We sell model gliders and spares under our own name, and the next wing is too thin for the servos we buy now. We need our own slim digital micro servo for ailerons and flaps, made for us under contract, 60,000 a year. It drops through a 23.5 x 9.5 mm opening in our wing frame and sits on the frame with two 1.6 mm screws, 28.4 mm apart along its length. There is 20 mm of depth below the frame's top face and 12.5 mm above it, output spline included, arm not. Keep it under 12 g with its lead. Our arms have the 25-tooth, 4.9 mm spline and a 2 mm thread-forming screw.

It runs on 4.8 to 6 V from the receiver. At 6 V I want 0.216 N m at stall, 60 degrees in 0.10 s, and 0.7 kg held on a 10 mm arm for a whole flight. The linkage can push sideways on the end of the spline with 22 N. Neutral is a 1.5 ms pulse, with one degree per 10 µs and at least 70 degrees each way for flaps. Customers will force the arm past its end by hand; up to the stall torque, that must not break it or shift neutral. The lead needs at least 160 mm and the usual three-way 2.54 mm plug, plus in the middle, and it will get tugged. The wing bay is closed, so no rain, but it gets damp. We want our name on the side and the model number readable from above.

The maker moulds small plastic parts and assembles by hand with simple press nests. Positions between two separate mouldings scatter by about 0.1 mm until the tools are corrected on first articles.

## Design

## What the wing asks for

- Sixty degrees in 0.10 s is 600 degrees/s, or 100 rpm.
- 0.216 N m is 22 N on a 10 mm arm. It sizes the teeth, pins and bearings.
- 0.7 kg on that arm is 0.07 N m, a third of stall. It sets the lasting load on the plastic and the motor's heat.
- The 9.5 mm opening decides the motor.

## A motor that passes the opening

A brushed motor with flats, 8 x 10 x 12 mm, stands upright at one end. The body is 23.17 x 9.17 mm, so the walls beside the flats are about 0.49 mm. The output stands at the other end, with the potentiometer under it and the control board below that, beside the motor. The whole is 29.15 mm tall. A motor 4 mm longer would make it 33.15 mm, over the 32.5 mm available.

The motor runs at 23,500 rpm unloaded and stalls at 2.05 mN m. Speed allows at most 23,500 / 100 = 235:1. The controller limits the motor to 1.8 mN m to spare the teeth; with 60% efficiency, torque then needs 0.216 / (0.0018 x 0.6) = 200:1. I take 207:1.

## Choices weighed

| Choice | Taken | Alternative | Why it loses |
|---|---|---|---|
| Motor | flat-sided, 8 mm | round, 10 mm | wider than the 9.5 mm opening |
| Ratio | 207:1 | 260:1 | 23,500 / 260 = 90 rpm, too slow even unloaded |
| Gears | moulded plastic | brass, same size | about 0.55 cm³ of gear gains 3.8 g; 14.5 g in all |
| Gear pins | three, one over the motor | two | second gear moves under the fourth; 1.6 mm taller, with empty room over the motor |
| Upper output bearing | ball bearing | plain bore in the case | 76 N x 0.2 x 2.5 mm = 38 N mm, 18% of stall torque lost |
| Pins' upper sockets | one round, two slots | three round | 0.1 mm scatter keeps the pins from meeting all three |

## Five meshes on three pins

The stages are 9:21, 9:33 and 10:32 at module 0.2, 8:23 at 0.3 and 8:21 at 0.35. At stall the last mesh carries 216 / 3.675 = 59 N. With a tenth lost per stage, the one before carries 27 N. Faces therefore grow from 0.6 to 4.15 mm.

The root stress at the output is estimated at 83 MPa at stall, and at 127 MPa in the skin of the root if one tooth takes the whole load. The two meshes before the last are loaded nearly as hard for their size. Damp nylon with 30% glass bears about 110 MPa, so the second, third, fourth and output gears have 50%, which bears about 140 but may wear the flanks faster. The lasting load is a third of stall, or 28 to 42 MPa.

The first gear's pinion, with 4 N on its 0.8 mm face, sees about 70 MPa. Unfilled nylon bears about 45 when damp; unfilled PEEK bears about 95 and spares the motor pinion. Before release all five gears must pass a stall test while damp.

The pin nearest the output is the hardest worked. Its upper end takes about 47 N, 2.3 mm from the middle of the last mesh: 108 N mm on a 1 mm pin, or about 1,100 MPa. Hardened bearing steel bears that; soft stainless would bend. A thicker pin would thin the 0.58 mm rim under the pinion's roots.

One half of the middle case's mould forms all three lower sockets and the lower bearing's seat, because they must lie within 0.02 mm. In the top case, two sockets are 0.1 mm longer along the row. The teeth push those pins against the slots' fixed ends. Across the row the slots fit closely, so scatter that way must be corrected in the tool.

## Carrying and reading the output

The bearings' centres are 9.65 mm apart. The linkage's 22 N acts 4.95 mm above the upper one and loads it with 33 N. The last mesh pushes with 59 / cos 25° = 65 N, 6.4 mm above the lower one's middle, and adds 43 N, so the upper one sees up to 76 N; the lower one sees up to 33 N.

A stepped steel shaft forms the lower journal and turns the potentiometer. A moulded stem of its 2.5 mm size would see 33 N x 4.4 mm, or 95 MPa, and about half as much again in the corner at its root, which is all of the 140 MPa that the plastic bears.

A lug under the output gear meets two blocks in the middle case at 90 degrees each way, before the 210-degree potentiometer reaches its ends. The controller goes no further than 80.

## Pieces and how they are made

At 60,000 a year the case parts and the gears each earn a mould.

| Piece | Material | Process and what it asks |
|---|---|---|
| Middle case | PA6 | injection moulded, cored from both ends; 0.5 degree draft |
| Top case, bottom cover | PA6 | injection moulded, parted at their rims |
| Output gear | PA6-GF50 | injection moulded, gated into the foot of its lug |
| Second, third, fourth gears | PA6-GF50 | injection moulded from a central gate, then drilled and reamed |
| First gear | PEEK | the same, in a mould heated to about 180 °C; no glass to scour the fast motor pinion |
| Motor pinion | acetal | injection moulded; keeps its press fit in damp |
| Sensor shaft | stainless steel 303 | turned; both flats milled in one holding |
| Control board | FR4 | two layers, etched and populated in a panel |
| Two labels | PET | die cut |

Bought: motor, potentiometer, bearings of 2 x 6 x 2.5 and 5 x 8 x 2 mm, three hardened pins, four 1 x 20 mm screws, and a 180 mm lead with its plug.

## Wires and the tugged lead

The lead's three cores are soldered into the board, drop in a slack bend and leave through a slot near the base. A tongue on the middle case leaves 0.85 mm for the 1 mm cores and pinches them. Two short wires join board and motor.

## Order on the bench

1. Press the lower bearing and pins into the middle case on a nest.
2. Press the pinion on the motor and glue the motor in from below.
3. Grease and stack the first, second, fourth and third gears.
4. Lower in the output gear with its shaft and upper bearing, then the top case.
5. Push the potentiometer onto the shaft from below and glue it where the shaft centres it.
6. Fit and solder the board, lay in the lead, close the cover and drive the four screws.
7. Apply the labels.

The same four screws open it to change gears. The motor and potentiometer are glued and stay.

## Check against the brief

| Target | Verdict |
|---|---|
| Opening 23.5 x 9.5 mm | body met when dry: 23.17 x 9.22 mm with the side label; swelling of 1.4% would fill the length, to be worked out for damp nylon before the moulds are cut; the lead leaves by the end face, so the servo must be tipped in lead first, to be tested in the frame |
| Screws 28.4 mm apart | met: 1.8 mm holes |
| 20 mm below, 12.5 mm above | met: 17.8 and 11.35 mm |
| 12 g | met: 10.7 g with lead |
| Arm's spline and screw | met: 25 teeth, 4.9 mm; 1.6 mm pilot |
| 0.216 N m, 0.10 s for 60 degrees | teeth to be tested at stall while damp: 127 MPa of about 140 if one carries it alone, a thin margin; torque to be tested: rests on 60% efficiency; torque limit set on first articles; speed to be tested: 23,500 / 207 = 114 rpm unloaded leaves 12% for friction and starting, else a faster motor |
| 4.8 to 6 V | to be tested at both ends; less speed and torque at 4.8 V |
| 0.7 kg held | teeth at 28 to 42 MPa of about 140, their creep when damp to be tested; motor heat at a third of its torque limit, (0.98 x 0.6 / 2.05)² x 6.1 = 0.5 W, to be tested |
| 22 N sideways | to be tested: 76 N on the upper bearing, to confirm with its supplier |
| Pulse, 70 degrees each way | travel met: stops at 90 degrees each way; the controller's program, one degree per 10 µs from 1.5 ms up to 80, to be tested with pulses of 0.7 to 2.3 ms |
| Forced arm | to be tested: 37 MPa on the stop's face, a thin margin in damp nylon, which bears about 45; larger faces if it dents, and neutral to be compared before and after |
| Lead 160 mm, plug | met: 180 mm, about 173 mm of it outside the case; three-way plug, plus in the middle |
| Tugged lead | to be tested: the pinch must keep the pull off the solder, else a tighter tongue |
| Damp | to be tested: nylon softens and swells, and the steel pins and bearings can rust; hardened stainless ones if they do |
| Name and number | room on labels of 21 x 10 and 6 x 7.6 mm; the print isn't in the model yet and needs the buyer's artwork |
| 60,000 a year | moulds suit it; pin positions need tool correction on first articles |

Weak spots still open:

- There is no slip clutch, so a crash can strip teeth; the buyer must say if spare gears will do.
- Flanks will wear, perhaps faster for the 50% glass, and free play at the arm is estimated at up to 1.9 degrees when new; ask how much the ailerons allow.
- The rims under the pinions' roots are thin for want of room, down to 0.23 mm on the first gear; the damp stall test must show that they hold.
- Nothing is sealed, and the board has no coating; the damp test decides on one.

design.py (build123d, millimetres) builds the pieces and their assembly, and ends with product, the parts list, where each made piece names the folder of its shop programs. Its other words: bodies: what moves as one, the first standing still; joins: how the copies of a body hold; joints: a tree, each at 0 in the pose drawn; stops: copies that meet at the end of a range; couples: gears, screws, belts and cables; cables: drawn only; order: each copy with the way it comes from, and how far; show: about six seconds of the product at work; yearly: how many are made in a year; spec: the ratings, loads, sizes and flows of such a product; drives: what moves each axis; tools: tool points with their payload. Part 1 of 2:

FILE: design.py
"""Slim digital micro servo, 9 mm: a three-part case, five spur stages, two ball bearings, a potentiometer and its board."""

import math

from build123d import *


# Case
LENGTH, WIDTH, CORNER_R, EDGE_R = 23.17, 9.17, 0.6, 0.2
LOWER_SEAM, UPPER_SEAM, TOP = 7.65, 17.8, 25.6
DRAFT, END_DRAFT, PAD_DRAFT = 0.5, 1, 2
TAB_SPAN, TAB_T, TAB_EDGE_R, TAB_HOLE_D, TAB_HOLE_PITCH = 31.7, 1.7, 0.15, 1.8, 28.4
SLOPE_X, SLOPE_ANGLE = -2.9, 12.5
PAD_X, PAD_L, PAD_W, PAD_TOP, PAD_BEVEL, PAD_EDGE_R = -2.95, 6.6, 7.9, 26.0, 27, 0.1
PIP_L, PIP_W, PIP_H = 0.8, 1.4, 0.3
PLATE_X, PLATE_L, PLATE_W, PLATE_H, PLATE_R = 4.55, 12.7, 8.0, 0.25, 0.3
RING_D, RING_H, SHAFT_HOLE_D = 6.7, 0.2, 5.2
SLOT_W, SLOT_FLOOR_W, SLOT_FLOOR, TONGUE_PLAY = 3.7, 3.3, 2.75, 0.1
WALL, MIDDLE_WALL, INNER_WALL, FLOOR = 0.85, 0.95, 0.7, 0.6
LIP_T, LIP_H, LIP_L, LIP_Y, LIP_PLAY, LOWER_LIP_X, LOWER_LIP_L = 0.6, 0.6, 2.4, 3.9, 0.03, -0.85, 1.5
LEAD_IN, SEAT_LEAD_IN, PIN_LEAD_IN = 0.15, 0.3, 0.1
# Fits on diameter. Flats carry the torque in plastic, and each pin and ring stops on a floor or shoulder
PRESS_FIT, PUSH_FIT, PIN_FIT, PILOT_FIT, SLIP_FIT, FLOAT_FIT = 0.04, 0.02, 0.01, 0.04, 0.1, 0.2

# Case screws
SCREW_X, SCREW_Y, HEAD_D, HEAD_H, NOTCH_W = 10.55, 3.55, 1.8, 0.65, 2.1
SCREW_D, SCREW_L, THREAD_L, SCREW_PITCH = 1.0, 20, 6, 0.32
SCREW_HOLE_D, PILOT_D, PILOT_DEPTH, POST_R = 1.1, 0.85, 3.6, 1.05
NOTCH_WALL = 0.45  # the floor steps up over each notch

# Output: the 25-tooth servo spline of 4.9 mm, for an arm with a 2 mm thread-forming screw
OUTPUT_X, SPLINE_D, SPLINE_TOP, SPLINE_EDGE_R = 6.9, 4.9, 29.15, 0.6
SPLINE_TEETH, SPLINE_DEPTH = 25, 0.15
ARM_PILOT_D, ARM_PILOT_DEPTH, COLLAR_D = 1.6, 6, 5.7
# The stops lie at TRAVEL each way, and the controller goes no further than COMMAND_LIMIT
TRAVEL, COMMAND_LIMIT, LUG_W, LUG_R, STOP_X, STOP_Y = 90, 80, 2.0, 3.85, 3.7, 2.7

# Gear train from the motor on, 207:1 in all
STAGES = [
    # module, pinion's teeth, wheel's teeth, pinion's shift in modules, backlash, face width
    (0.2, 9, 21, 0.3, 0.03, 0.6),
    (0.2, 9, 33, 0.3, 0.03, 0.8),
    (0.2, 10, 32, 0.25, 0.03, 1.4),
    (0.3, 8, 23, 0.3, 0.025, 2.3),
    (0.35, 8, 21, 0.2, 0.02, 4.15),
]
# Teeth with full round roots: addendum and pinion's dedendum in modules, and the clearance in a wheel's roots
PRESSURE_ANGLE, ADDENDUM, DEDENDUM, ROOT_GAP = 25, 0.95, 1.08, 0.035
WHEEL_GAP, TIP_GAP, THRUST_GAP, END_PLAY, BORE_PLAY = 0.15, 0.1, 0.05, 0.1, 0.03
HUB_D, HUB_RECESS_D, HUB_RECESS_H, SPACER_D, SPACER_H = 4.3, 2.8, 1.6, 1.45, 0.1
CENTRES = [module * (pinion + wheel) / 2 for module, pinion, wheel, *_ in STAGES]
RATIOS = [wheel / pinion for _, pinion, wheel, *_ in STAGES]
FACES = [face for *_, face in STAGES]

# Motor of the M10 size, its two tags at the side of the end cap
MOTOR_D, MOTOR_FLATS, MOTOR_L, MOTOR_SHAFT_D, MOTOR_SHAFT_AF, MOTOR_SHAFT_L = 10, 8, 12, 1.0, 0.85, 2.2
FRONT_BOSS_D, FRONT_BOSS_H, REAR_BOSS_D, REAR_BOSS_H = 3.0, 0.5, 1.8, 0.2
MOTOR_END, ARMATURE_D, ARMATURE_L, ARMATURE_SLOT, COMMUTATOR_D, AIR_GAP = 1.0, 6.4, 7, 0.7, 1.8, 0.2
TAG_X, TAG_Y, TAG_H, TAG_W, TAG_T = 5.6, 1.7, 0.7, 0.6, 0.2
RUNNING_GAP, PINION_L, PINION_HUB_D, PINION_HUB_L = 0.04, 1.55, 2.6, 0.8

# The motor stands on the cover's steps, and the middle case's deck lies on it
STEP_Z = HEAD_H + NOTCH_WALL
MOTOR_Z = STEP_Z + THRUST_GAP
DECK_Z, DECK_T, PLATFORM_X, SENSOR_ROOM_X = MOTOR_Z + MOTOR_L, 0.8, 3.1, -0.5

# Pin A carries the second gear over the motor, pin B the first and third, pin C the fourth
PIN_C_X = OUTPUT_X - CENTRES[4]
PIN_B_X = PIN_C_X - CENTRES[3]
PIN_A_X = PIN_B_X - CENTRES[2]
MOTOR_X = PIN_B_X - CENTRES[0]
SHORT_PIN_D, SHORT_PIN_L, LONG_PIN_D, LONG_PIN_L = 0.8, 9.8, 1.0, 11.8
PIN_BOSS_D, SOCKET_FLOOR, PIN_B_SEAT = 2.5, 0.35, 1.15
LONG_PIN_Z, SHORT_PIN_Z = DECK_Z + SOCKET_FLOOR, 15.75
PINS = [(PIN_A_X, SHORT_PIN_Z, SHORT_PIN_D, SHORT_PIN_L), *[(x, LONG_PIN_Z, LONG_PIN_D, LONG_PIN_L) for x in (PIN_B_X, PIN_C_X)]]
# In the top case only pin A's socket is round; those of B and C are this much longer, on the side that the teeth push their pin away from
SOCKET_SLOT = 0.1

# Undersides of the wheels
FIRST_Z = LONG_PIN_Z + PIN_B_SEAT + THRUST_GAP
SECOND_Z = FIRST_Z + FACES[0] + WHEEL_GAP + THRUST_GAP
FOURTH_Z = SECOND_Z + FACES[1] + WHEEL_GAP + THRUST_GAP
OUTPUT_Z = FOURTH_Z + FACES[3] + WHEEL_GAP
THIRD_Z = OUTPUT_Z + FACES[4] + END_PLAY
TRAIN_TOP = THIRD_Z + FACES[2]
PINION_Z = FIRST_Z + FACES[0] - PINION_L
# The pinions of the first and fourth gear end their full teeth here, clear of the wheel on the next pin however the gears float
FIRST_TEETH_TOP = FOURTH_Z - 2 * THRUST_GAP - END_PLAY - TIP_GAP
FOURTH_TEETH_TOP = THIRD_Z - 2 * THRUST_GAP - END_PLAY - TIP_GAP

# Open ball bearings MR62 and MR85: bore, outside, width
LOWER_BEARING, UPPER_BEARING = (2, 6, 2.5), (5, 8, 2)
RACE_T, CAGE_GAP, CAGE_STEP = 0.4, 0.05, 0.15
PLATFORM_Z = FOURTH_Z - WHEEL_GAP - THRUST_GAP
# The output gear's gate lies on the foot of its lug, over the lower bearing, which is sunk by the height of the gate's vestige
GATE_X, GATE_D, VESTIGE_H = 2.1, 1.0, 0.5
LOWER_BEARING_Z, UPPER_BEARING_Z = PLATFORM_Z - VESTIGE_H - LOWER_BEARING[2], THIRD_Z

# Potentiometer
POT_L, POT_W, POT_H, POT_CORNER, POT_PILOT_D, POT_PILOT_H, POT_ROTOR_D, POT_WIPER_D = 7.2, 7.0, 2.6, 2.4, 4.6, 0.4, 3.0, 5.6
POT_Z, LEG_X, LEG_PITCH, LEG_W, LEG_T, LEG_TOP, LEG_END = 12.6, -5.7, 1.8, 0.5, 0.2, -2.0, -5.5
# Its shaft, which is also the output's lower journal: the sensor's end, then the gear's
SENSOR_D, SENSOR_AF, SENSOR_FLAT_L, SENSOR_END_L = 1.5, 1.2, 2.8, 3.2
SHANK_D, SHANK_AF, SHANK_FLAT_L, SENSOR_L = 2.5, 2.0, 3.2, 12.6
SENSOR_Z = POT_Z - POT_H
JOURNAL_TOP = LOWER_BEARING_Z + LOWER_BEARING[2] - SENSOR_Z

# Control board, in the middle case's mouth between ledges above and the cover's ribs below
BOARD_X, BOARD_L, BOARD_W, BOARD_T, BOARD_CORNER = 5.3, 10.5, 7.1, 0.6, 1.6
LEDGE_Z, LEDGE_R, RIB_XS, RIB_T, RIB_Y = LOWER_SEAM + BOARD_T + END_PLAY, 1.65, (1.0, 8.0), 0.8, 3.05
LEG_HOLE_D, LEAD_HOLE_D, LEAD_PAD_X, LEAD_PAD_PITCH = 0.7, 0.55, 7.65, 1.3
WIRE_D, MOTOR_PADS = 0.6, [(5.55, -0.95), (3.2, 0.95)]

# Labels and lead
LABEL_T, SIDE_LABEL, TOP_LABEL = 0.05, (21.0, 10.0), (6.0, 7.6)
CORE_D, CORE_PITCH, CORE_PINCH = 1.0, 1.06, 0.15
# The lead's middle core outside the case: x, y, z, heading, and the ribbon's twist
LEAD_WAY = [(14.6, 0, 2.8, 0, -3), (18.4, 0.3, 3.0, 4, 38), (22.4, 0.7, 3.3, 7, 76), (27.2, 1.5, 3.4, 14, 90)]
LEAD_LOOP = [(36, 13, 2.2, 85, 90), (36, 45, 1.6, 90, 90), (52, 61, 1.6, 0, 90), (68, 45, 1.6, -90, 90), (68, 11, 1.6, -90, 90), (57, 0, 1.4, 180, 20)]

# JR servo plug: three ways at 2.54 mm for 0.64 mm square pins
PLUG_X, PLUG_L, PLUG_W, PLUG_T, PLUG_KEY, PLUG_PITCH, PLUG_NOSE, PLUG_MOUTH, PLUG_WINDOW = 50, 14, 7.9, 2.6, 0.6, 2.54, 1.0, 0.9, 2.5
CONTACT_L, CONTACT_W, CONTACT_HOLE, CONTACT_DEPTH, CRIMP_L = 10.5, 1.5, 0.7, 6, 3
CONTACT_X = PLUG_X - PLUG_L + PLUG_NOSE + CONTACT_L

UP = (Align.CENTER, Align.CENTER, Align.MIN)
DOWN = (Align.CENTER, Align.CENTER, Align.MAX)
SCREWS = [(sx * SCREW_X, sy * SCREW_Y) for sx in (1, -1) for sy in (-1, 1)]
WAYS = (-1, 0, 1)
SIDES = (-1, 1)


def lean(height, angle=DRAFT):
    """How far a drafted wall moves over that height."""
    return height * math.tan(math.radians(angle))


SEAM_L, SEAM_W = (size - 2 * lean(UPPER_SEAM - LOWER_SEAM) for size in (LENGTH, WIDTH))


def level(z):
    return Plane.XY.offset(z)


def polar(radius, angle):
    return radius * math.cos(math.radians(angle)), radius * math.sin(math.radians(angle))


def tip_radius(stage):
    """Of that stage's wheel."""
    module, _, teeth, shift, *_ = STAGES[stage]
    return module * (teeth / 2 + ADDENDUM - shift)


def pinion_radius(stage):
    """Over the tips of that stage's pinion."""
    module, teeth, _, shift, *_ = STAGES[stage]
    return module * (teeth / 2 + ADDENDUM + shift)


def all_round(tooth, teeth, first=0):
    """The face inside a ring of teeth."""
    with BuildSketch() as outline:
        make_face([edge.rotate(Axis.Z, first + k * 360 / teeth) for k in range(teeth) for edge in tooth.edges()])
    return outline.sketch


def gear_outline(module, teeth, shift, backlash, dedendum, first):
    """Involute spur teeth, the first one centred on the angle first; each root is one arc, tangent to both flanks."""
    alpha = math.radians(PRESSURE_ANGLE)
    pitch_r = module * teeth / 2
    base_r, tip_r, root_r = pitch_r * math.cos(alpha), pitch_r + module * (ADDENDUM + shift), pitch_r + module * shift - dedendum
    thickness = module * (math.pi / 2 + 2 * shift * math.tan(alpha)) - backlash / 2
    half_tooth = thickness / (2 * pitch_r) + math.tan(alpha) - alpha
    half_gap = math.pi / teeth - half_tooth

    def flank(roll, side):
        return polar(base_r * math.hypot(1, roll), side * math.degrees(half_tooth - roll + math.atan(roll)))

    def root_depth(roll):
        """The radius that a root arc reaches if it leaves the flank at that roll angle."""
        return base_r * (1 / math.cos(roll + half_gap) - math.tan(roll + half_gap) + roll)

    end = math.sqrt((tip_r / base_r) ** 2 - 1)
    start = min((end * k / 1000 for k in range(20, 1000)), key=lambda roll: abs(root_depth(roll) - root_r))
    rolls = [start + (end - start) * k / 5 for k in range(6)]
    with BuildLine() as tooth:
        Spline(*[flank(roll, -1) for roll in rolls])
        RadiusArc(flank(end, -1), flank(end, 1), -tip_r)
        Spline(*[flank(roll, 1) for roll in reversed(rolls)])
        ThreePointArc(flank(start, 1), polar(root_r, 180 / teeth), Vector(flank(start, -1)).rotate(Axis.Z, 360 / teeth))
    return all_round(tooth, teeth, first)


def drive_way(stage):
    """The angle from a pinion to its wheel: only the second stage runs back toward the motor."""
    return 180 if stage == 1 else 0


def pinion_outline(stage):
    """A tooth lies on the line of centres."""
    module, teeth, _, shift, backlash, _ = STAGES[stage]
    return gear_outline(module, teeth, shift, backlash, module * DEDENDUM, drive_way(stage))


def wheel_outline(stage):
    """A gap lies on the line of centres."""
    module, _, teeth, shift, backlash, _ = STAGES[stage]
    return gear_outline(module, teeth, -shift, backlash, module * ADDENDUM + ROOT_GAP, drive_way(stage) + 180 + 180 / teeth)


def spline_outline():
    """Teeth with round crests and roots."""
    step = 90 / SPLINE_TEETH
    crest, middle, root = (SPLINE_D / 2 - SPLINE_DEPTH * share for share in (0, 0.5, 1))
    with BuildLine() as tooth:
        ThreePointArc(polar(middle, -step), polar(crest, 0), polar(middle, step))
        ThreePointArc(polar(middle, step), polar(root, 2 * step), polar(middle, 3 * step))
    return all_round(tooth, SPLINE_TEETH)


def motor_outline(play=0.0):
    with BuildSketch() as outline:
        Circle((MOTOR_D + play) / 2)
        Rectangle(2 * MOTOR_D, MOTOR_FLATS + play, mode=Mode.INTERSECT)
    return outline.sketch


def keyed_section(diameter, across, play=0.0):
    """A shaft's section, its flat toward +x."""
    with BuildSketch() as outline:
        Circle((diameter + play) / 2)
        with Locations((across + (play - diameter) / 2, 0)):
            Rectangle(diameter, diameter, align=(Align.MIN, Align.CENTER), mode=Mode.SUBTRACT)
    return outline.sketch


def socket_outline(width, slot):
    """A pin's socket: round, or longer along x by slot."""
    with BuildSketch() as outline:
        if slot:
            SlotCenterToCenter(slot, width)
        else:
            Circle(width / 2)
    return outline.sketch


def slot_outline(play, bottom):
    """The cable slot on the end face, from the seam down to bottom."""
    half = (SLOT_FLOOR_W + (SLOT_W - SLOT_FLOOR_W) * (bottom - SLOT_FLOOR) / (LOWER_SEAM - SLOT_FLOOR)) / 2 - play
    with BuildSketch(Plane.YZ) as outline:
        Polygon((-half, bottom), (half, bottom), (SLOT_W / 2 - play, LOWER_SEAM), (play - SLOT_W / 2, LOWER_SEAM), align=None)
    return outline.sketch


def room(length, width, wall, mouth, end):
    """The inside of a case part of that outer size, drafted from its mouth, with a screw post in each corner."""
    depth = abs(end - mouth)
    radii = (POST_R, POST_R + lean(depth)) if end > mouth else (POST_R + lean(depth), POST_R)
    with BuildPart() as inside:
        with BuildSketch(level(mouth)):
            Rectangle(length - 2 * wall, width - 2 * wall)
        extrude(amount=end - mouth, taper=DRAFT)
        with Locations(*[(x, y, min(mouth, end)) for x, y in SCREWS]):
            Cone(*radii, depth, align=UP, mode=Mode.SUBTRACT)
    return inside.part


def make_bottom_cover():
    with BuildPart() as cover:
        with BuildSketch(level(LOWER_SEAM)):
            RectangleRounded(LENGTH, WIDTH, CORNER_R)
        extrude(amount=-LOWER_SEAM, taper=DRAFT)
        fillet(cover.edges().group_by(Axis.Z)[0], EDGE_R)
        # Room, its floor stepped up over the screws' notches
        with BuildPart(mode=Mode.SUBTRACT):
            add(room(LENGTH, WIDTH, WALL, LOWER_SEAM, FLOOR))
            with Locations(*SCREWS):
                Cylinder(NOTCH_W / 2 + NOTCH_WALL, STEP_Z, align=UP, mode=Mode.SUBTRACT)
        # Seat for the motor's lower end
        with BuildSketch(level(LOWER_SEAM)):
            with Locations((MOTOR_X, 0)):
                add(motor_outline(SLIP_FIT + 2 * lean(LOWER_SEAM - STEP_Z)))
        extrude(amount=STEP_Z - LOWER_SEAM, taper=DRAFT, mode=Mode.SUBTRACT)
        # Ribs that carry the board's edges
        rib_l = (WIDTH - WALL) / 2 - RIB_Y
        with BuildSketch(level(FLOOR)):
            with Locations(*[(x, side * (RIB_Y + rib_l / 2)) for x in RIB_XS for side in SIDES]):
                Rectangle(RIB_T, rib_l)
        extrude(amount=LOWER_SEAM - FLOOR, taper=DRAFT)
        # Cable slot
        extrude(slot_outline(0, SLOT_FLOOR), amount=LENGTH, dir=(1, 0, 0), mode=Mode.SUBTRACT)
        # Corner notches for the screw heads, and the screws' passages
        with BuildSketch():
            for x, y in SCREWS:
                SlotCenterPoint((x + math.copysign(1, x), y + math.copysign(1, y)), (x, y), NOTCH_W)
        extrude(amount=HEAD_H, mode=Mode.SUBTRACT)
        with Locations(*SCREWS):
            Cylinder(SCREW_HOLE_D / 2, LOWER_SEAM, align=UP, mode=Mode.SUBTRACT)
    return cover.part


def make_middle_case():
    well_z, depth = DECK_Z + DECK_T, DECK_Z - LOWER_SEAM
    pocket_play = SLIP_FIT + 2 * lean(depth)
    seat_r, boss_r = (LOWER_BEARING[1] - PRESS_FIT) / 2, PIN_BOSS_D / 2
    # The face of each gear that rests on its pin's boss
    faces = (SECOND_Z + HUB_RECESS_H, FIRST_Z, FOURTH_Z)
    with BuildPart() as case:
        with BuildSketch(level(LOWER_SEAM)):
            RectangleRounded(LENGTH, WIDTH, CORNER_R)
        extrude(amount=UPPER_SEAM - LOWER_SEAM, taper=DRAFT)
        # Tongue that closes the cable slot and pinches the lead
        tongue_end = SLOT_FLOOR + CORE_D - CORE_PINCH
        outer, inner, shift = LENGTH / 2, LENGTH / 2 - MIDDLE_WALL, lean(LOWER_SEAM - tongue_end)
        with BuildPart():
            with BuildSketch(Plane.XZ):
                Polygon((inner, LOWER_SEAM), (inner + shift, tongue_end), (outer - shift, tongue_end), (outer, LOWER_SEAM), align=None)
            extrude(amount=SLOT_W, both=True)
            extrude(slot_outline(TONGUE_PLAY, tongue_end), amount=LENGTH, dir=(1, 0, 0), mode=Mode.INTERSECT)
        # Motor pocket
        with BuildSketch(level(LOWER_SEAM)):
            with Locations((MOTOR_X, 0)):
                add(motor_outline(pocket_play))
        extrude(amount=depth, taper=DRAFT, mode=Mode.SUBTRACT)
        # Room for the potentiometer, behind a curved wall
        with BuildPart(mode=Mode.SUBTRACT):
            add(room(LENGTH, WIDTH, MIDDLE_WALL, LOWER_SEAM, DECK_Z))
            wall_r = (MOTOR_D + pocket_play) / 2 + INNER_WALL
            with Locations((MOTOR_X, 0, LOWER_SEAM)):
                Cone(wall_r, wall_r + lean(depth), depth, align=UP, mode=Mode.SUBTRACT)
            with BuildSketch(Plane.XZ):
                Polygon((-LENGTH, LOWER_SEAM), (SENSOR_ROOM_X, LOWER_SEAM), (SENSOR_ROOM_X + lean(depth), DECK_Z), (-LENGTH, DECK_Z), align=None)
            extrude(amount=WIDTH, both=True, mode=Mode.SUBTRACT)
            # It leaves a pad for the potentiometer, and two corner ledges and two ribs that stop the board
            with Locations((PLATFORM_X, 0, POT_Z)):
                Box(LENGTH, WIDTH, depth, align=(Align.MIN, Align.CENTER, Align.MIN), mode=Mode.SUBTRACT)
            with Locations(*[(SCREW_X, side * SCREW_Y, LEDGE_Z) for side in SIDES]):
                Cone(LEDGE_R, LEDGE_R + lean(depth), depth, align=UP, mode=Mode.SUBTRACT)
            with BuildSketch(level(DECK_Z)):
                with Locations(*[(RIB_XS[0] + RIB_T / 2, side * WIDTH / 2) for side in SIDES]):
                    Rectangle(LIP_L, WIDTH - 2 * RIB_Y, align=(Align.MAX, Align.CENTER))
            extrude(amount=LEDGE_Z - DECK_Z, taper=DRAFT, mode=Mode.SUBTRACT)
        # Lead-in for the board
        with BuildSketch(level(LOWER_SEAM)):
            with Locations((BOARD_X, 0)):
                Rectangle(BOARD_L - 2 * BOARD_CORNER, WIDTH - 2 * (MIDDLE_WALL - LEAD_IN))
        extrude(amount=2 * LEAD_IN, taper=45, mode=Mode.SUBTRACT)
        # Gear well, which leaves a platform for the bearing and a rib to pin C
        with BuildPart(mode=Mode.SUBTRACT):
            add(room(SEAM_L, SEAM_W, WALL, UPPER_SEAM, well_z))
            with BuildSketch(level(well_z)):
                with Locations((PLATFORM_X, 0)):
                    Rectangle(LENGTH, WIDTH, align=(Align.MIN, Align.CENTER))
                SlotCenterPoint((PLATFORM_X, 0), (PIN_C_X, 0), PIN_BOSS_D + EDGE_R)
            extrude(amount=PLATFORM_Z - well_z, taper=DRAFT, mode=Mode.SUBTRACT)
        # Reliefs in the walls for the fourth wheel and the output's lug
        for x, radius in ((PIN_C_X, tip_radius(3) + TIP_GAP), (OUTPUT_X, LUG_R + TIP_GAP)):
            with Locations((x, 0, PLATFORM_Z)):
                Cone(radius, radius + lean(UPPER_SEAM - PLATFORM_Z), UPPER_SEAM - PLATFORM_Z, align=UP, mode=Mode.SUBTRACT)
        # Thrust bosses and the pins' blind sockets; one half of the mould forms them with the bearing's seat, and must place them to 0.02
        for (x, foot, diameter, _), face in zip(PINS, faces):
            top, socket_r = face - THRUST_GAP, (diameter - PIN_FIT) / 2
            with Locations((x, 0, top)):
                Cone(boss_r + lean(top - well_z), boss_r, top - well_z, align=DOWN)
                Cylinder(socket_r, top - foot, align=DOWN, mode=Mode.SUBTRACT)
                Cone(socket_r, socket_r + PIN_LEAD_IN, PIN_LEAD_IN, align=DOWN, mode=Mode.SUBTRACT)
        # Pilot for the motor's boss, and room for its pinion under the boss of pin A
        with Locations((MOTOR_X, 0, DECK_Z)):
            Cylinder((FRONT_BOSS_D + PILOT_FIT) / 2, DECK_T, align=UP, mode=Mode.SUBTRACT)
            Cylinder(PINION_HUB_D / 2 + TIP_GAP, PINION_Z + PINION_L + WHEEL_GAP - DECK_Z, align=UP, mode=Mode.SUBTRACT)
        # Bearing seat, and under it the bore in which the potentiometer's pilot floats
        with Locations((OUTPUT_X, 0, PLATFORM_Z)):
            Cylinder(seat_r, PLATFORM_Z - LOWER_BEARING_Z, align=DOWN, mode=Mode.SUBTRACT)
            Cone(seat_r, seat_r + SEAT_LEAD_IN / 3, SEAT_LEAD_IN, align=DOWN, mode=Mode.SUBTRACT)
            Cylinder((POT_PILOT_D + FLOAT_FIT) / 2, PLATFORM_Z - POT_Z, align=DOWN, mode=Mode.SUBTRACT)
        # Stop blocks for the output's lug: they grow from the platform and the side walls, and their tops enter the top case
        with BuildSketch(level(PLATFORM_Z)):
            with Locations((STOP_X, 0)):
                Rectangle(OUTPUT_X - LUG_W / 2 - STOP_X, 2 * LIP_Y, align=(Align.MIN, Align.CENTER))
            with Locations((OUTPUT_X, 0)):
                Circle(seat_r + WHEEL_GAP, mode=Mode.SUBTRACT)
            with Locations((PIN_C_X, 0)):
                Circle(tip_radius(3) + WHEEL_GAP, mode=Mode.SUBTRACT)
            Rectangle(LENGTH, 2 * STOP_Y, mode=Mode.SUBTRACT)
        extrude(amount=OUTPUT_Z - WHEEL_GAP - PLATFORM_Z)
        # Lips that locate the top case
        flare = 2 * lean(UPPER_SEAM - well_z)
        with BuildPart() as lips:
            with BuildSketch(level(well_z)):
                with Locations(*[(PIN_B_X, side * (LIP_Y - LIP_T / 2)) for side in SIDES]):
                    Rectangle(LIP_L + flare, LIP_T + flare)
            extrude(amount=UPPER_SEAM + LIP_H - well_z, taper=DRAFT)
            chamfer(lips.edges().group_by(Axis.Z)[-1], LEAD_IN)
        # Lips that locate the bottom cover
        lip_y = WIDTH / 2 - WALL - LIP_PLAY - LIP_T / 2
        with BuildPart() as lips:
            with BuildSketch(level(DECK_Z)):
                with Locations(*[(LOWER_LIP_X, side * lip_y) for side in SIDES]):
                    Rectangle(LOWER_LIP_L, LIP_T + 2 * lean(depth))
            extrude(amount=-depth - LIP_H, taper=DRAFT)
            chamfer(lips.edges().group_by(Axis.Z)[0], LEAD_IN)
        # The screws' passages
        with Locations(*[(x, y, LOWER_SEAM) for x, y in SCREWS]):
            Cylinder(SCREW_HOLE_D / 2, UPPER_SEAM - LOWER_SEAM, align=UP, mode=Mode.SUBTRACT)
    return case.part


def make_top_case():
    height, ceiling = TOP - UPPER_SEAM, TOP - WALL
    half_l, half_w = SEAM_L / 2, SEAM_W / 2
    top_l, top_w = half_l - lean(height, END_DRAFT), half_w - lean(height)
    shoulder = TOP - lean(top_l + SLOPE_X, SLOPE_ANGLE)
    seat_r, boss_r = (UPPER_BEARING[1] - PUSH_FIT) / 2, PIN_BOSS_D / 2
    # Where the boss of each pin ends, over its gear
    mouth_a, mouth_b = TRAIN_TOP + END_PLAY, TRAIN_TOP - HUB_RECESS_H + END_PLAY
    with BuildPart() as case:
        # Body, its shoulder falling toward the motor end
        with BuildSketch(Plane.XZ):
            Polygon((-half_l, UPPER_SEAM), (half_l, UPPER_SEAM), (top_l, TOP), (SLOPE_X, TOP), (-top_l, shoulder), align=None)
        extrude(amount=WIDTH, both=True)
        with BuildSketch(Plane.YZ):
            Polygon((-half_w, UPPER_SEAM), (half_w, UPPER_SEAM), (top_w, TOP), (-top_w, TOP), align=None)
        extrude(amount=LENGTH, both=True, mode=Mode.INTERSECT)
        fillet([e for e in case.edges() if abs(e.tangent_at(0.5).Z) > 0.9], CORNER_R)
        fillet([e for e in case.edges() if e.bounding_box().min.Z > UPPER_SEAM + TAB_T and abs(e.center().X - SLOPE_X) > EDGE_R], EDGE_R)
        # Mounting tabs, their upper edges blended
        with BuildPart() as tabs:
            with BuildSketch(level(UPPER_SEAM)):
                RectangleRounded(TAB_SPAN, SEAM_W, CORNER_R)
            extrude(amount=TAB_T, taper=DRAFT)
            fillet(tabs.edges().group_by(Axis.Z)[-1], TAB_EDGE_R)
        with Locations((TAB_HOLE_PITCH / 2, 0, UPPER_SEAM), (-TAB_HOLE_PITCH / 2, 0, UPPER_SEAM)):
            Cylinder(TAB_HOLE_D / 2, TAB_T, align=UP, mode=Mode.SUBTRACT)
        # Raised pad with its bevelled end
        rise, pad_end = PAD_TOP - shoulder, PAD_X - PAD_L
        flare = lean(rise, PAD_DRAFT)
        with BuildPart() as pad:
            with BuildSketch(Plane.XZ):
                Polygon((pad_end - lean(rise, PAD_BEVEL), shoulder), (PAD_X + flare, shoulder), (PAD_X, PAD_TOP), (pad_end, PAD_TOP), align=None)
            extrude(amount=WIDTH, both=True)
            with BuildSketch(Plane.YZ):
                Polygon((-PAD_W / 2 - flare, shoulder), (PAD_W / 2 + flare, shoulder), (PAD_W / 2, PAD_TOP), (-PAD_W / 2, PAD_TOP), align=None)
            extrude(amount=LENGTH, both=True, mode=Mode.INTERSECT)
            fillet(pad.edges().filter_by_position(Axis.Z, shoulder + EDGE_R, PAD_TOP + EDGE_R), PAD_EDGE_R)
        # Pip at the pad's foot, low plate, and the ring round the shaft
        with BuildSketch(level(TOP - EDGE_R)):
            with Locations((PAD_X, 0)):
                RectangleRounded(2 * PIP_L, PIP_W, EDGE_R)
        extrude(amount=PIP_H + EDGE_R - PAD_EDGE_R / 2, taper=PAD_DRAFT)
        with BuildSketch(level(TOP)):
            with Locations((PLATE_X, 0)):
                RectangleRounded(PLATE_L, PLATE_W, PLATE_R)
        extrude(amount=PLATE_H, taper=PAD_DRAFT)
        with Locations((OUTPUT_X, 0, TOP + PLATE_H)):
            Cone(RING_D / 2, RING_D / 2 - lean(RING_H, PAD_BEVEL), RING_H, align=UP)
        # Gear room, which leaves a boss for the bearing and a rib to pin C, and rises inside the pad
        with BuildPart(mode=Mode.SUBTRACT):
            add(room(SEAM_L, SEAM_W, WALL, UPPER_SEAM, TOP))
            with BuildSketch(Plane.XZ):
                Polygon((-top_l, UPPER_SEAM), (half_l, UPPER_SEAM), (half_l, ceiling), (SLOPE_X, ceiling), (-top_l, shoulder - WALL), align=None)
            extrude(amount=WIDTH, both=True, mode=Mode.INTERSECT)
            with BuildSketch(level(TOP)):
                with Locations((OUTPUT_X, 0)):
                    Circle(seat_r + INNER_WALL)
                    Rectangle(LENGTH, WIDTH, align=(Align.MIN, Align.CENTER))
                SlotCenterPoint((PLATFORM_X, 0), (PIN_C_X, 0), PIN_BOSS_D + EDGE_R)
            extrude(amount=UPPER_BEARING_Z - TOP, taper=DRAFT, mode=Mode.SUBTRACT)
        with BuildSketch(level(shoulder - 2 * WALL)):
            with Locations((PAD_X - PAD_L / 2, 0)):
                Rectangle(PAD_L - WALL, PAD_W - 2 * WALL)
        extrude(amount=PAD_TOP - shoulder + WALL, taper=DRAFT, mode=Mode.SUBTRACT)
        # Boss of pin A, relief for the third gear's wheel, and the boss of pin B, which reaches into that wheel
        with Locations((PIN_A_X, 0, mouth_a)):
            Cone(boss_r, boss_r + lean(TOP - mouth_a), TOP - PIP_H - mouth_a, align=UP)
        with Locations((PIN_B_X, 0, THIRD_Z)):
            Cylinder(tip_radius(2) + TIP_GAP, ceiling - THIRD_Z, align=UP, mode=Mode.SUBTRACT)
        with Locations((PIN_B_X, 0, mouth_b)):
            Cone(boss_r, boss_r + lean(TOP - mouth_b), TOP - PIP_H - mouth_b, align=UP)
        # Relief for the fourth wheel, and pockets for the middle case's lips and stop blocks
        with BuildSketch(level(UPPER_SEAM)):
            with Locations((PIN_C_X, 0)):
                Circle(tip_radius(3) + WHEEL_GAP)
            with Locations((PIN_B_X, 0)):
                Rectangle(LIP_L + 2 * LIP_PLAY, 2 * (LIP_Y + LIP_PLAY))
            with Locations((STOP_X - SLIP_FIT, 0)):
                Rectangle(OUTPUT_X - STOP_X, 2 * (LIP_Y + LIP_PLAY), align=(Align.MIN, Align.CENTER))
        extrude(amount=OUTPUT_Z + END_PLAY - UPPER_SEAM, mode=Mode.SUBTRACT)
        # Relief for the output gear, the bearing's seat with end play and a step over its inner ring, and the shaft's opening
        mouth_r, seat_h = tip_radius(4) + TIP_GAP, UPPER_BEARING[2] + END_PLAY
        with Locations((OUTPUT_X, 0, UPPER_BEARING_Z)):
            Cone(mouth_r + lean(UPPER_BEARING_Z - UPPER_SEAM), mouth_r, UPPER_BEARING_Z - UPPER_SEAM, align=DOWN, mode=Mode.SUBTRACT)
            Cone(mouth_r, seat_r, SEAT_LEAD_IN, align=UP, mode=Mode.SUBTRACT)
            Cylinder(seat_r, seat_h, align=UP, mode=Mode.SUBTRACT)
            Cylinder(RING_D / 2 - LEAD_IN, seat_h + CAGE_STEP, align=UP, mode=Mode.SUBTRACT)
            Cylinder(SHAFT_HOLE_D / 2, height, align=UP, mode=Mode.SUBTRACT)
        # A round socket for pin A and slotted ones for B and C, whose loaded ends hold the pins upright, each with a lead-in, and the screws' pilot holes
        for (x, foot, diameter, length), mouth, way in zip(PINS, (mouth_a, mouth_b, UPPER_BEARING_Z), (0, -1, 1)):
            seat, slot = Plane((x + way * SOCKET_SLOT / 2, 0, mouth)), abs(way) * SOCKET_SLOT
            extrude(seat * socket_outline(diameter + PIN_FIT, slot), amount=foot + length + END_PLAY - mouth, mode=Mode.SUBTRACT)
            extrude(seat * socket_outline(diameter + PIN_FIT + 2 * PIN_LEAD_IN, slot), amount=PIN_LEAD_IN, taper=45, mode=Mode.SUBTRACT)
        with Locations(*[(x, y, UPPER_SEAM) for x, y in SCREWS]):
            Cylinder(PILOT_D / 2, PILOT_DEPTH, align=UP, mode=Mode.SUBTRACT)
            Cone(SCREW_HOLE_D / 2, PILOT_D / 2, SEAT_LEAD_IN, align=UP, mode=Mode.SUBTRACT)
    return case.part


def compound_gear(stage, length, pin_d, hub=False, spacer_h=0.0):
    """The wheel of that stage at z = 0 and the next stage's pinion, on a reamed bore; between them may lie a hub with a recess for a pin's boss."""
    wheel_h, pinion_top, recess_h = FACES[stage], length - spacer_h, HUB_RECESS_H if hub else 0
    pinion_z = pinion_top - FACES[stage + 1] - WHEEL_GAP - END_PLAY if hub else wheel_h
    bore_r = (pin_d + BORE_PLAY) / 2
    with BuildPart() as gear:
        extrude(wheel_outline(stage), amount=wheel_h)
        extrude(level(pinion_z) * pinion_outline(stage + 1), amount=pinion_top - pinion_z)
        if hub:
            with Locations((0, 0, wheel_h)):
                Cone(HUB_D / 2, pinion_radius(stage + 1) + TIP_GAP, pinion_z - wheel_h, align=UP)
            Cylinder(HUB_RECESS_D / 2, recess_h, align=UP, mode=Mode.SUBTRACT)
        if spacer_h:
            Cylinder(SPACER_D / 2, length, align=UP)
        Cylinder(bore_r, length, align=UP, mode=Mode.SUBTRACT)
        with Locations((0, 0, recess_h)):
            Cone(bore_r + PIN_LEAD_IN, bore_r, PIN_LEAD_IN, align=UP, mode=Mode.SUBTRACT)
    return gear.part


def tip_relief(z, stage):
    """What a pinion on pin B or C gives up above z, where that stage's wheel reaches over from the other pin."""
    with BuildPart() as relief:
        with BuildSketch(level(z)):
            Circle(CENTRES[3])
            Circle(CENTRES[3] - tip_radius(stage) - TIP_GAP, mode=Mode.SUBTRACT)
        extrude(amount=FACES[stage])
    return relief.part


def make_first_gear():
    """Its spacer carries the third gear, and its pinion's tips step back under the fourth gear's wheel."""
    with BuildPart() as gear:
        add(compound_gear(0, FOURTH_Z - THRUST_GAP - FIRST_Z, LONG_PIN_D, spacer_h=SPACER_H))
        add(tip_relief(FIRST_TEETH_TOP - FIRST_Z, 3), mode=Mode.SUBTRACT)
    return gear.part


def make_second_gear():
    """The lower boss of pin A stands inside its hub."""
    return compound_gear(1, TRAIN_TOP - SECOND_Z, SHORT_PIN_D, hub=True)


def make_third_gear():
    """It is fitted with its wheel on top, round the upper boss of pin B, so its pinion's end has a lead-in too."""
    length, bore_r = TRAIN_TOP - FOURTH_Z, (LONG_PIN_D + BORE_PLAY) / 2
    with BuildPart() as gear:
        add(compound_gear(2, length, LONG_PIN_D, hub=True))
        with Locations((0, 0, length)):
            Cone(bore_r, bore_r + PIN_LEAD_IN, PIN_LEAD_IN, align=DOWN, mode=Mode.SUBTRACT)
    return gear.part


def make_fourth_gear():
    """Its pinion's tips step back under the third gear's wheel."""
    with BuildPart() as gear:
        add(compound_gear(3, UPPER_BEARING_Z - END_PLAY - FOURTH_Z, LONG_PIN_D))
        add(tip_relief(FOURTH_TEETH_TOP - FOURTH_Z, 2), mode=Mode.SUBTRACT)
    return gear.part


def make_output_gear():
    """Its origin lies on the wheel's underside."""
    foot, seat, top = (z - OUTPUT_Z for z in (PLATFORM_Z + WHEEL_GAP, UPPER_BEARING_Z, SPLINE_TOP))
    spline_z = seat + UPPER_BEARING[2] + CAGE_STEP
    upper_r, socket_r = (UPPER_BEARING[0] + PUSH_FIT) / 2, (SHANK_D - PUSH_FIT) / 2
    with BuildPart() as gear:
        # The wheel, and the upper journal with a shoulder for its inner ring
        with BuildSketch(Plane.XZ):
            Polygon((0, 0), (COLLAR_D / 2, 0), (COLLAR_D / 2, seat), (upper_r, seat), (upper_r, spline_z - CAGE_STEP), (SPLINE_D / 2 + PUSH_FIT, spline_z), (0, spline_z), align=None)
        revolve(axis=Axis.Z)
        extrude(wheel_outline(4), amount=FACES[4])
        # Stop lug; it runs up through the teeth that never mesh
        with BuildSketch(level(foot)):
            Rectangle(LUG_R, LUG_W, align=(Align.MIN, Align.CENTER))
            Circle(LUG_R, mode=Mode.INTERSECT)
            Circle(socket_r + LEAD_IN, mode=Mode.SUBTRACT)
        extrude(amount=FACES[4] - foot)
        # Spline with a rounded end
        with BuildPart() as spline:
            with Locations((0, 0, spline_z)):
                Cylinder(SPLINE_D / 2 + PUSH_FIT, top - spline_z, align=UP)
            fillet(spline.edges().group_by(Axis.Z)[-1], SPLINE_EDGE_R)
            extrude(level(spline_z) * spline_outline(), amount=top, mode=Mode.INTERSECT)
        # Pilot hole for the arm's screw
        with Locations((0, 0, top)):
            Cone(ARM_PILOT_D / 2 - lean(ARM_PILOT_DEPTH), ARM_PILOT_D / 2, ARM_PILOT_DEPTH, align=DOWN, mode=Mode.SUBTRACT)
            Cone(ARM_PILOT_D / 2 - LEAD_IN, ARM_PILOT_D / 2 + LEAD_IN, 2 * LEAD_IN, align=DOWN, mode=Mode.SUBTRACT)
        # Keyed socket for the sensor shaft
        socket_top = SENSOR_Z + SENSOR_L - OUTPUT_Z
        Cone(socket_r + LEAD_IN, socket_r, LEAD_IN, align=UP, mode=Mode.SUBTRACT)
        Cylinder(socket_r, socket_top - SHANK_FLAT_L + LEAD_IN, align=UP, mode=Mode.SUBTRACT)
        extrude(keyed_section(SHANK_D, SHANK_AF, -PUSH_FIT), amount=socket_top, mode=Mode.SUBTRACT)
    return gear.part


def make_motor_pinion():
    """Acetal, which doesn't swell; its hub grips the motor's shaft and bears on the flat."""
    bore_r = (MOTOR_SHAFT_D - PUSH_FIT) / 2
    with BuildPart() as pinion:
        extrude(pinion_outline(0), amount=PINION_L)
        Cylinder(PINION_HUB_D / 2, PINION_HUB_L, align=UP)
        extrude(keyed_section(MOTOR_SHAFT_D, MOTOR_SHAFT_AF, -PUSH_FIT), amount=PINION_L, mode=Mode.SUBTRACT)
        Cone(bore_r + PIN_LEAD_IN, bore_r, PIN_LEAD_IN, align=UP, mode=Mode.SUBTRACT)
    return pinion.part


def make_sensor_shaft():
    """From below: the potentiometer's end, the journal, and the shank, whose shoulder stands on the lower bearing."""
    end_r, journal_r, shank_r = SENSOR_D / 2, LOWER_BEARING[0] / 2, SHANK_D / 2
    with BuildPart() as shaft:
        with BuildSketch(Plane.XZ):
            Polygon((0, 0), (end_r - LEAD_IN, 0), (end_r, LEAD_IN), (end_r, SENSOR_END_L - journal_r + end_r), (journal_r, SENSOR_END_L), (journal_r, JOURNAL_TOP),
                    (shank_r, JOURNAL_TOP), (shank_r, SENSOR_L - LEAD_IN), (shank_r - LEAD_IN, SENSOR_L), (0, SENSOR_L), align=None)
        revolve(axis=Axis.Z)
        # Both flats face the same way: they set the potentiometer's middle against the lug
        for x, z, length in ((SENSOR_AF - end_r, 0, SENSOR_FLAT_L), (SHANK_AF - shank_r, SENSOR_L - SHANK_FLAT_L, SHANK_FLAT_L)):
            with Locations((x, 0, z)):
                Box(SHANK_D, SHANK_D, length, align=(Align.MIN, Align.CENTER, Align.MIN), mode=Mode.SUBTRACT)
    return shaft.part


def make_control_board():
    with BuildPart() as board:
        with BuildSketch() as outline:
            with Locations((BOARD_X, 0)):
                Rectangle(BOARD_L, BOARD_W)
            chamfer(outline.vertices().group_by(Axis.X)[-1], BOARD_CORNER)
            with Locations(*[(OUTPUT_X + LEG_X, k * LEG_PITCH) for k in WAYS]):
                Circle(LEG_HOLE_D / 2, mode=Mode.SUBTRACT)
            with Locations(*[(LEAD_PAD_X, k * LEAD_PAD_PITCH) for k in WAYS]):
                Circle(LEAD_HOLE_D / 2, mode=Mode.SUBTRACT)
        extrude(amount=BOARD_T)
    return board.part


def label(length, width):
    with BuildPart() as film:
        with BuildSketch():
            RectangleRounded(length, width, EDGE_R)
        extrude(amount=LABEL_T)
    return film.part


def make_side_label():
    return label(*SIDE_LABEL)


def make_top_label():
    return label(*TOP_LABEL)


def make_motor_can():
    """The origin lies on the front face. Magnets, brushes, end cap and two tags are one solid with it"""
    with BuildPart() as can:
        extrude(motor_outline(), amount=-MOTOR_L)
        chamfer(can.edges().filter_by(Plane.XY), SEAT_LEAD_IN)
        Cylinder(FRONT_BOSS_D / 2, FRONT_BOSS_H, align=UP)
        with Locations((0, 0, -MOTOR_L)):
            Cylinder(REAR_BOSS_D / 2, REAR_BOSS_H, align=DOWN)
            with Locations(*[(TAG_X, side * TAG_Y, TAG_H) for side in SIDES]):
                Box(TAG_X - ARMATURE_D / 2, TAG_T, TAG_W, align=(Align.MAX, Align.CENTER, Align.CENTER))
        with Locations((0, 0, MOTOR_END / 2 - MOTOR_L)):
            Cylinder((MOTOR_SHAFT_D + RUNNING_GAP) / 2, 2 * MOTOR_L, align=UP, mode=Mode.SUBTRACT)
        with Locations((0, 0, -MOTOR_END)):
            Cylinder(ARMATURE_D / 2 + AIR_GAP, MOTOR_L - 2 * MOTOR_END, align=DOWN, mode=Mode.SUBTRACT)
    return can.part


def make_motor_rotor():
    """Shaft, and the three-pole armature and commutator as plain solids"""
    with BuildPart() as rotor:
        with Locations((0, 0, MOTOR_SHAFT_L)):
            Cylinder(MOTOR_SHAFT_D / 2, MOTOR_SHAFT_L + MOTOR_L - MOTOR_END / 2 - THRUST_GAP, align=DOWN)
        chamfer(rotor.edges().group_by(Axis.Z)[-1], MOTOR_SHAFT_D / 10)
        with Locations((MOTOR_SHAFT_AF - MOTOR_SHAFT_D / 2, 0, FRONT_BOSS_H + THRUST_GAP)):
            Box(MOTOR_SHAFT_D, MOTOR_SHAFT_D, MOTOR_SHAFT_L, align=(Align.MIN, Align.CENTER, Align.MIN), mode=Mode.SUBTRACT)
        with BuildSketch(level(-MOTOR_END - AIR_GAP)):
            Circle(ARMATURE_D / 2)
            with PolarLocations(ARMATURE_D / 2, 3, start_angle=90):
                Rectangle(ARMATURE_D / 2, ARMATURE_SLOT, mode=Mode.SUBTRACT)
        extrude(amount=-ARMATURE_L)
        with Locations((0, 0, -MOTOR_END - THRUST_GAP)):
            Cylinder(COMMUTATOR_D / 2, MOTOR_L - 2 * (MOTOR_END + THRUST_GAP), align=DOWN)
    return rotor.part


def make_pot_body():
    """With three legs bent down at one side; the origin lies on the face that bears under the deck."""
    with BuildPart() as body:
        with BuildSketch() as outline:
            Rectangle(POT_L, POT_W)
            chamfer(outline.vertices().group_by(Axis.X)[-1], POT_CORNER)
        extrude(amount=-POT_H)
        Cylinder(POT_PILOT_D / 2, POT_PILOT_H, align=UP)
        chamfer(body.edges().group_by(Axis.Z)[-1], LEAD_IN)
        with Locations(*[(LEG_X - LEG_T / 2, k * LEG_PITCH, LEG_TOP) for k in WAYS]):
            Box(LEG_T - LEG_X - POT_L / 2, LEG_W, LEG_T, align=(Align.MIN, Align.CENTER, Align.MAX))
            Box(LEG_T, LEG_W, LEG_TOP - LEG_END, align=(Align.MIN, Align.CENTER, Align.MAX))
        Cylinder((POT_ROTOR_D + RUNNING_GAP) / 2, 4 * POT_H, mode=Mode.SUBTRACT)
        with Locations((0, 0, -POT_H / 2)):
            Cylinder(POT_WIPER_D / 2 + AIR_GAP, POT_H / 2 + RUNNING_GAP, mode=Mode.SUBTRACT)
    return body.part


def make_pot_rotor():
    with BuildPart() as rotor:
        Cylinder(POT_ROTOR_D / 2, POT_H, align=DOWN)
        with Locations((0, 0, -POT_H / 2)):
            Cylinder(POT_WIPER_D / 2, POT_H / 2)
        # Keyed hole that grips the shaft without play, with a lead-in that reaches its flat
        extrude(keyed_section(SENSOR_D, SENSOR_AF, -PRESS_FIT), amount=-POT_H, mode=Mode.SUBTRACT)
        Cone(SEAT_LEAD_IN, SENSOR_D / 2 + LEAD_IN, 2 * SEAT_LEAD_IN, align=DOWN, mode=Mode.SUBTRACT)
    return rotor.part


def make_inner_ring(bore, outside, width):
    with BuildPart() as ring:
        Cylinder(bore / 2 + RACE_T, width, align=UP)
        Cylinder(bore / 2, width, align=UP, mode=Mode.SUBTRACT)
    return ring.part


def make_outer_ring(bore, outside, width):
    """Its balls and cage are one solid with it"""
    with BuildPart() as ring:
        Cylinder(outside / 2, width, align=UP)
        Cylinder(bore / 2 + RACE_T + CAGE_GAP, width, align=UP, mode=Mode.SUBTRACT)
        with Locations((0, 0, 0), (0, 0, width)):
            Cylinder(outside / 2 - RACE_T, 2 * CAGE_STEP, mode=Mode.SUBTRACT)
    return ring.part


def make_gear_pin(diameter, length):
    with BuildPart() as pin:
        Cylinder(diameter / 2, length, align=UP)
        chamfer(pin.edges().filter_by(GeomType.CIRCLE), diameter / 10)
    return pin.part

def make_case_screw():
    with BuildPart() as screw:
        Cylinder(HEAD_D / 2, HEAD_H, align=UP)
        fillet(screw.edges().group_by(Axis.Z)[-1], HEAD_H / 2)
        Cylinder(SCREW_D / 2, SCREW_L, align=DOWN)
        chamfer(screw.edges().group_by(Axis.Z)[0], SCREW_D / 5)
        # Cross recess
        with BuildSketch(level(HEAD_H)):
            Rectangle(SCREW_D, SCREW_D / 4)
            Rectangle(SCREW_D / 4, SCREW_D)
        extrude(amount=-0.6 * HEAD_H, mode=Mode.SUBTRACT)
    return screw.part


def make_plug_housing():
    """The wires enter at y = 0; two bevelled edges key it in the receiver."""
    forward = (Align.CENTER, Align.MIN, Align.CENTER)
    with BuildPart() as housing:
        Box(PLUG_W, PLUG_L, PLUG_T, align=(Align.CENTER, Align.MIN, Align.MIN))
        chamfer(housing.edges().filter_by(Axis.Y).group_by(Axis.Z)[0], PLUG_KEY)
        with Locations(*[(k * PLUG_PITCH, 0, PLUG_T / 2) for k in WAYS]):
            Box(CONTACT_W, PLUG_L - PLUG_NOSE, CONTACT_W, align=forward, mode=Mode.SUBTRACT)
            Box(PLUG_MOUTH, PLUG_L, PLUG_MOUTH, align=forward, mode=Mode.SUBTRACT)
        with Locations(*[(k * PLUG_PITCH, PLUG_L / 2, PLUG_T) for k in WAYS]):
            Box(CONTACT_W, PLUG_WINDOW, PLUG_T / 2, align=DOWN, mode=Mode.SUBTRACT)
    return housing.part


def make_plug_contact():
    """A box socket with its crimp barrel at y = 0, without its spring and latch"""
    with BuildPart() as contact:
        Box(CONTACT_W, CONTACT_L, CONTACT_W, align=(Align.CENTER, Align.MIN, Align.CENTER))
        with Locations((0, CONTACT_L, 0)):
            Box(CONTACT_HOLE, CONTACT_DEPTH, CONTACT_HOLE, align=(Align.CENTER, Align.MAX, Align.CENTER), mode=Mode.SUBTRACT)
        with BuildSketch(Plane.XZ):
            Circle(CORE_D / 2)
        extrude(amount=-CRIMP_L, mode=Mode.SUBTRACT)
    return contact.part


if __name__ == "__main__":
    screw, long_pin, contact = make_case_screw(), make_gear_pin(LONG_PIN_D, LONG_PIN_L), make_plug_contact()
    assembly = Compound(children=[
        Location((0, 0, 0)) * make_middle_case(),  # Middle case-1
        Location((0, 0, 0)) * make_top_case(),  # Top case-1
        Location((0, 0, 0)) * make_bottom_cover(),  # Bottom cover-1
        *[Location((x, y, HEAD_H), (180, 0, 0)) * screw for x, y in SCREWS],  # Case screw
        Location((OUTPUT_X, 0, OUTPUT_Z)) * make_output_gear(),  # Output gear-1
        Location((PIN_C_X, 0, FOURTH_Z)) * make_fourth_gear(),  # Fourth gear-1
        Location((PIN_B_X, 0, TRAIN_TOP), (180, 0, 0)) * make_third_gear(),  # Third gear-1
        Location((PIN_A_X, 0, SECOND_Z)) * make_second_gear(),  # Second gear-1
        Location((PIN_B_X, 0, FIRST_Z)) * make_first_gear(),  # First gear-1
        Location((MOTOR_X, 0, PINION_Z)) * make_motor_pinion(),  # Motor pinion-1
        Location((PIN_A_X, 0, SHORT_PIN_Z)) * make_gear_pin(SHORT_PIN_D, SHORT_PIN_L),  # Short gear pin-1
        *[Location((x, 0, LONG_PIN_Z)) * long_pin for x in (PIN_B_X, PIN_C_X)],  # Long gear pin
        Location((OUTPUT_X, 0, LOWER_BEARING_Z)) * make_outer_ring(*LOWER_BEARING),  # Lower bearing outer ring-1
        Location((OUTPUT_X, 0, LOWER_BEARING_Z)) * make_inner_ring(*LOWER_BEARING),  # Lower bearing inner ring-1
        Location((OUTPUT_X, 0, UPPER_BEARING_Z)) * make_outer_ring(*UPPER_BEARING),  # Upper bearing outer ring-1
        Location((OUTPUT_X, 0, UPPER_BEARING_Z)) * make_inner_ring(*UPPER_BEARING),  # Upper bearing inner ring-1
        Location((MOTOR_X, 0, DECK_Z)) * make_motor_can(),  # Motor can-1
        Location((MOTOR_X, 0, DECK_Z)) * make_motor_rotor(),  # Motor rotor-1
        Location((OUTPUT_X, 0, POT_Z)) * make_pot_body(),  # Potentiometer body-1
        Location((OUTPUT_X, 0, POT_Z)) * make_pot_rotor(),  # Potentiometer rotor-1
        Location((OUTPUT_X, 0, SENSOR_Z)) * make_sensor_shaft(),  # Sensor shaft-1
        Location((0, 0, LOWER_SEAM)) * make_control_board(),  # Control board-1
        Location((0, -(WIDTH + SEAM_W) / 4, (LOWER_SEAM + UPPER_SEAM) / 2), (90 - DRAFT, 0, 0)) * make_side_label(),  # Side label-1
        Location((PAD_X - PAD_L / 2, 0, PAD_TOP)) * make_top_label(),  # Top label-1
        Location((PLUG_X, 0, 0), (0, 0, 90)) * make_plug_housing(),  # Plug housing-1
        *[Location((CONTACT_X, k * PLUG_PITCH, PLUG_T / 2), (0, 0, 90)) * contact for k in WAYS],  # Plug contact
    ])


def lead_core(k):
    """One core of the flat lead: from its hole in the board down in a slack bend, through the slot, twisting onto its edge, to its contact."""
    slot_z, wall_x = SLOT_FLOOR + (CORE_D - CORE_PINCH) / 2, LENGTH / 2 - MIDDLE_WALL
    way = [["case", [LEAD_PAD_X, k * LEAD_PAD_PITCH, z], [0, 0, -1]] for z in (LOWER_SEAM, slot_z + wall_x - LEAD_PAD_X)]
    way += [["case", [x, k * CORE_PITCH, slot_z], [1, 0, 0]] for x in (wall_x, LENGTH / 2)]
    for x, y, z, heading, twist in LEAD_WAY + LEAD_LOOP:
        across, up = polar(k * CORE_PITCH, twist)
        dx, dy = polar(across, heading + 90)
        way.append(["case", [x + dx, y + dy, z + up], [*polar(1, heading), 0]])
    return way + [["case", [x, -k * PLUG_PITCH, PLUG_T / 2], [-1, 0, 0]] for x in (PLUG_X, CONTACT_X - CRIMP_L)]


def motor_wire(side, pad):
    """From one of the motor's tags in a bend up to its pad under the board."""
    return [["case", [MOTOR_X + TAG_X, side * TAG_Y, MOTOR_Z + TAG_H], [1, 0, 0]], ["case", [*pad, LOWER_SEAM], [0, 0, 1]]]


def spindle(name, x, z):
    return {"name": name, "type": "hinge", "on": "case", "moves": name, "at": [x, 0, z], "axis": [0, 0, 1]}


def from_above(*copies, travel=15):
    return {"put": list(copies), "from": [0, 0, 1], "travel": travel}


def from_below(*copies, travel=20):
    return {"put": list(copies), "from": [0, 0, -1], "travel": travel}


STALL_TORQUE, MOTOR_STALL_TORQUE = 0.216, 0.0018  # N m at 6 V, as U1 limits them; the five stages must pass about 60%
BLACK, ORANGE = "#1c1d1f plastic", "#f08222 plastic"
MOTOR = "DC motor M10, 8 x 10 x 12, brushed, 6 V, 23500 rpm, stall 2.05 mN m at 0.98 A, 1 mm shaft with a flat, side tags"
POT = "rotary potentiometer 5k, 210 degrees, hollow rotor, 7.2 x 7 x 2.6"
MR62, MR85 = "open ball bearing MR62 2x6x2.5", "open ball bearing MR85 5x8x2"
LEAD = "servo lead 180 mm, 3 x 28 AWG, with keyed JR plug, 2.54 mm, 3 A"

product = {
    "name": "Slim digital micro servo, 9 mm",
    "yearly": 60000,
    "pieces": {
        "Middle case": {"folder": "middle_case", "material": "PA6", "finish": BLACK},
        "Top case": {"folder": "top_case", "material": "PA6", "finish": BLACK},
        "Bottom cover": {"folder": "bottom_cover", "material": "PA6", "finish": BLACK},
        "Output gear": {"folder": "output_gear", "material": "PA6-GF50", "finish": "white plastic"},
        "Fourth gear": {"folder": "fourth_gear", "material": "PA6-GF50", "finish": "white plastic"},
        "Third gear": {"folder": "third_gear", "material": "PA6-GF50", "finish": "white plastic"},
        "Second gear": {"folder": "second_gear", "material": "PA6-GF50", "finish": "white plastic"},
        "First gear": {"folder": "first_gear", "material": "PEEK", "finish": "#c9b896 plastic"},
        "Motor pinion": {"folder": "motor_pinion", "material": "acetal (POM)", "finish": "white plastic"},
        "Sensor shaft": {"folder": "sensor_shaft", "material": "stainless steel 303", "finish": "stainless steel"},
        "Control board": {"folder": "control_board", "material": "FR4", "finish": "green plastic"},
        # Both labels are printed in orange and black, and the print is left off
        "Side label": {"folder": "side_label", "material": "PET", "finish": ORANGE},
        "Top label": {"folder": "top_label", "material": "PET", "finish": ORANGE},
        "Case screw": {"bought": "thread-forming micro screw 1.0 x 20, pan head, cross recess", "material": "steel", "finish": "nickel", "grams": 0.13,
                       "threads": [{"male": True, "d": SCREW_D, "pitch": -SCREW_PITCH, "from": [0, 0, THREAD_L - SCREW_L], "to": [0, 0, -SCREW_L]}]},
        "Short gear pin": {"bought": f"hardened and ground needle pin {SHORT_PIN_D}x{SHORT_PIN_L}", "material": "bearing steel 100Cr6", "finish": "steel", "grams": 0.04},
        "Long gear pin": {"bought": f"hardened and ground needle pin {LONG_PIN_D}x{LONG_PIN_L}", "material": "bearing steel 100Cr6", "finish": "steel", "grams": 0.07},
        "Lower bearing outer ring": {"bought": MR62, "material": "steel", "finish": "steel", "grams": 0.22},
        "Lower bearing inner ring": {"bought": MR62, "material": "steel", "finish": "steel", "grams": 0.06},
        "Upper bearing outer ring": {"bought": MR85, "material": "steel", "finish": "steel", "grams": 0.2},
        "Upper bearing inner ring": {"bought": MR85, "material": "steel", "finish": "steel", "grams": 0.1},
        "Motor can": {"bought": MOTOR, "material": "steel", "finish": "zinc steel", "grams": 2.6},
        "Motor rotor": {"bought": MOTOR, "material": "steel", "finish": "copper", "grams": 1.0},
        "Potentiometer body": {"bought": POT, "material": "PBT-GF30", "finish": "#2a2a38 plastic", "grams": 0.3},
        "Potentiometer rotor": {"bought": POT, "material": "acetal (POM)", "finish": "dark grey plastic", "grams": 0.08},
        # The lead is bought with its plug; its three cores weigh 0.9 g and are counted with the housing
        "Plug housing": {"bought": LEAD, "material": "PA6", "finish": "black plastic", "grams": 1.1},
        "Plug contact": {"bought": LEAD, "material": "brass C260", "finish": "brass", "grams": 0.12},
    },
    "bodies": {
        "case": ["Middle case-1"],
        "output": ["Output gear-1", "Sensor shaft-1", "Potentiometer rotor-1", "Lower bearing inner ring-1", "Upper bearing inner ring-1"],
        "fourth gear": ["Fourth gear-1"],
        "third gear": ["Third gear-1"],
        "second gear": ["Second gear-1"],
        "first gear": ["First gear-1"],
        "rotor": ["Motor rotor-1", "Motor pinion-1"],
    },
    "joins": [
        ["Motor pinion-1", "Motor rotor-1", "press"],
        ["Motor can-1", "Middle case-1", "glue"],
        ["Potentiometer body-1", "Middle case-1", "glue"],
        ["Control board-1", "Potentiometer body-1", "solder"],
        # Each pin's upper end sits in a socket of the top case
        ["Short gear pin-1", "Middle case-1", "press"],
        ["Long gear pin-1", "Middle case-1", "press"],
        ["Long gear pin-2", "Middle case-1", "press"],
        ["Lower bearing outer ring-1", "Middle case-1", "press"],
        # The next five are push fits, and shoulders take the thrust
        ["Lower bearing inner ring-1", "Sensor shaft-1", "press"],
        ["Potentiometer rotor-1", "Sensor shaft-1", "press"],
        ["Upper bearing outer ring-1", "Top case-1", "press"],
        ["Upper bearing inner ring-1", "Output gear-1", "press"],
        ["Sensor shaft-1", "Output gear-1", "press"],
        ["Side label-1", "Middle case-1", "glue"],
        ["Top label-1", "Top case-1", "glue"],
    ],
    "joints": [
        {**spindle("output", OUTPUT_X, UPPER_BEARING_Z), "range": [-TRAVEL, TRAVEL]},
        spindle("fourth gear", PIN_C_X, FOURTH_Z),
        spindle("third gear", PIN_B_X, THIRD_Z),
        spindle("second gear", PIN_A_X, SECOND_Z),
        spindle("first gear", PIN_B_X, FIRST_Z),
        spindle("rotor", MOTOR_X, DECK_Z),
    ],
    "stops": [{"joint": "output", "at": end, "between": ["Output gear-1", "Middle case-1"]} for end in (-TRAVEL, TRAVEL)],
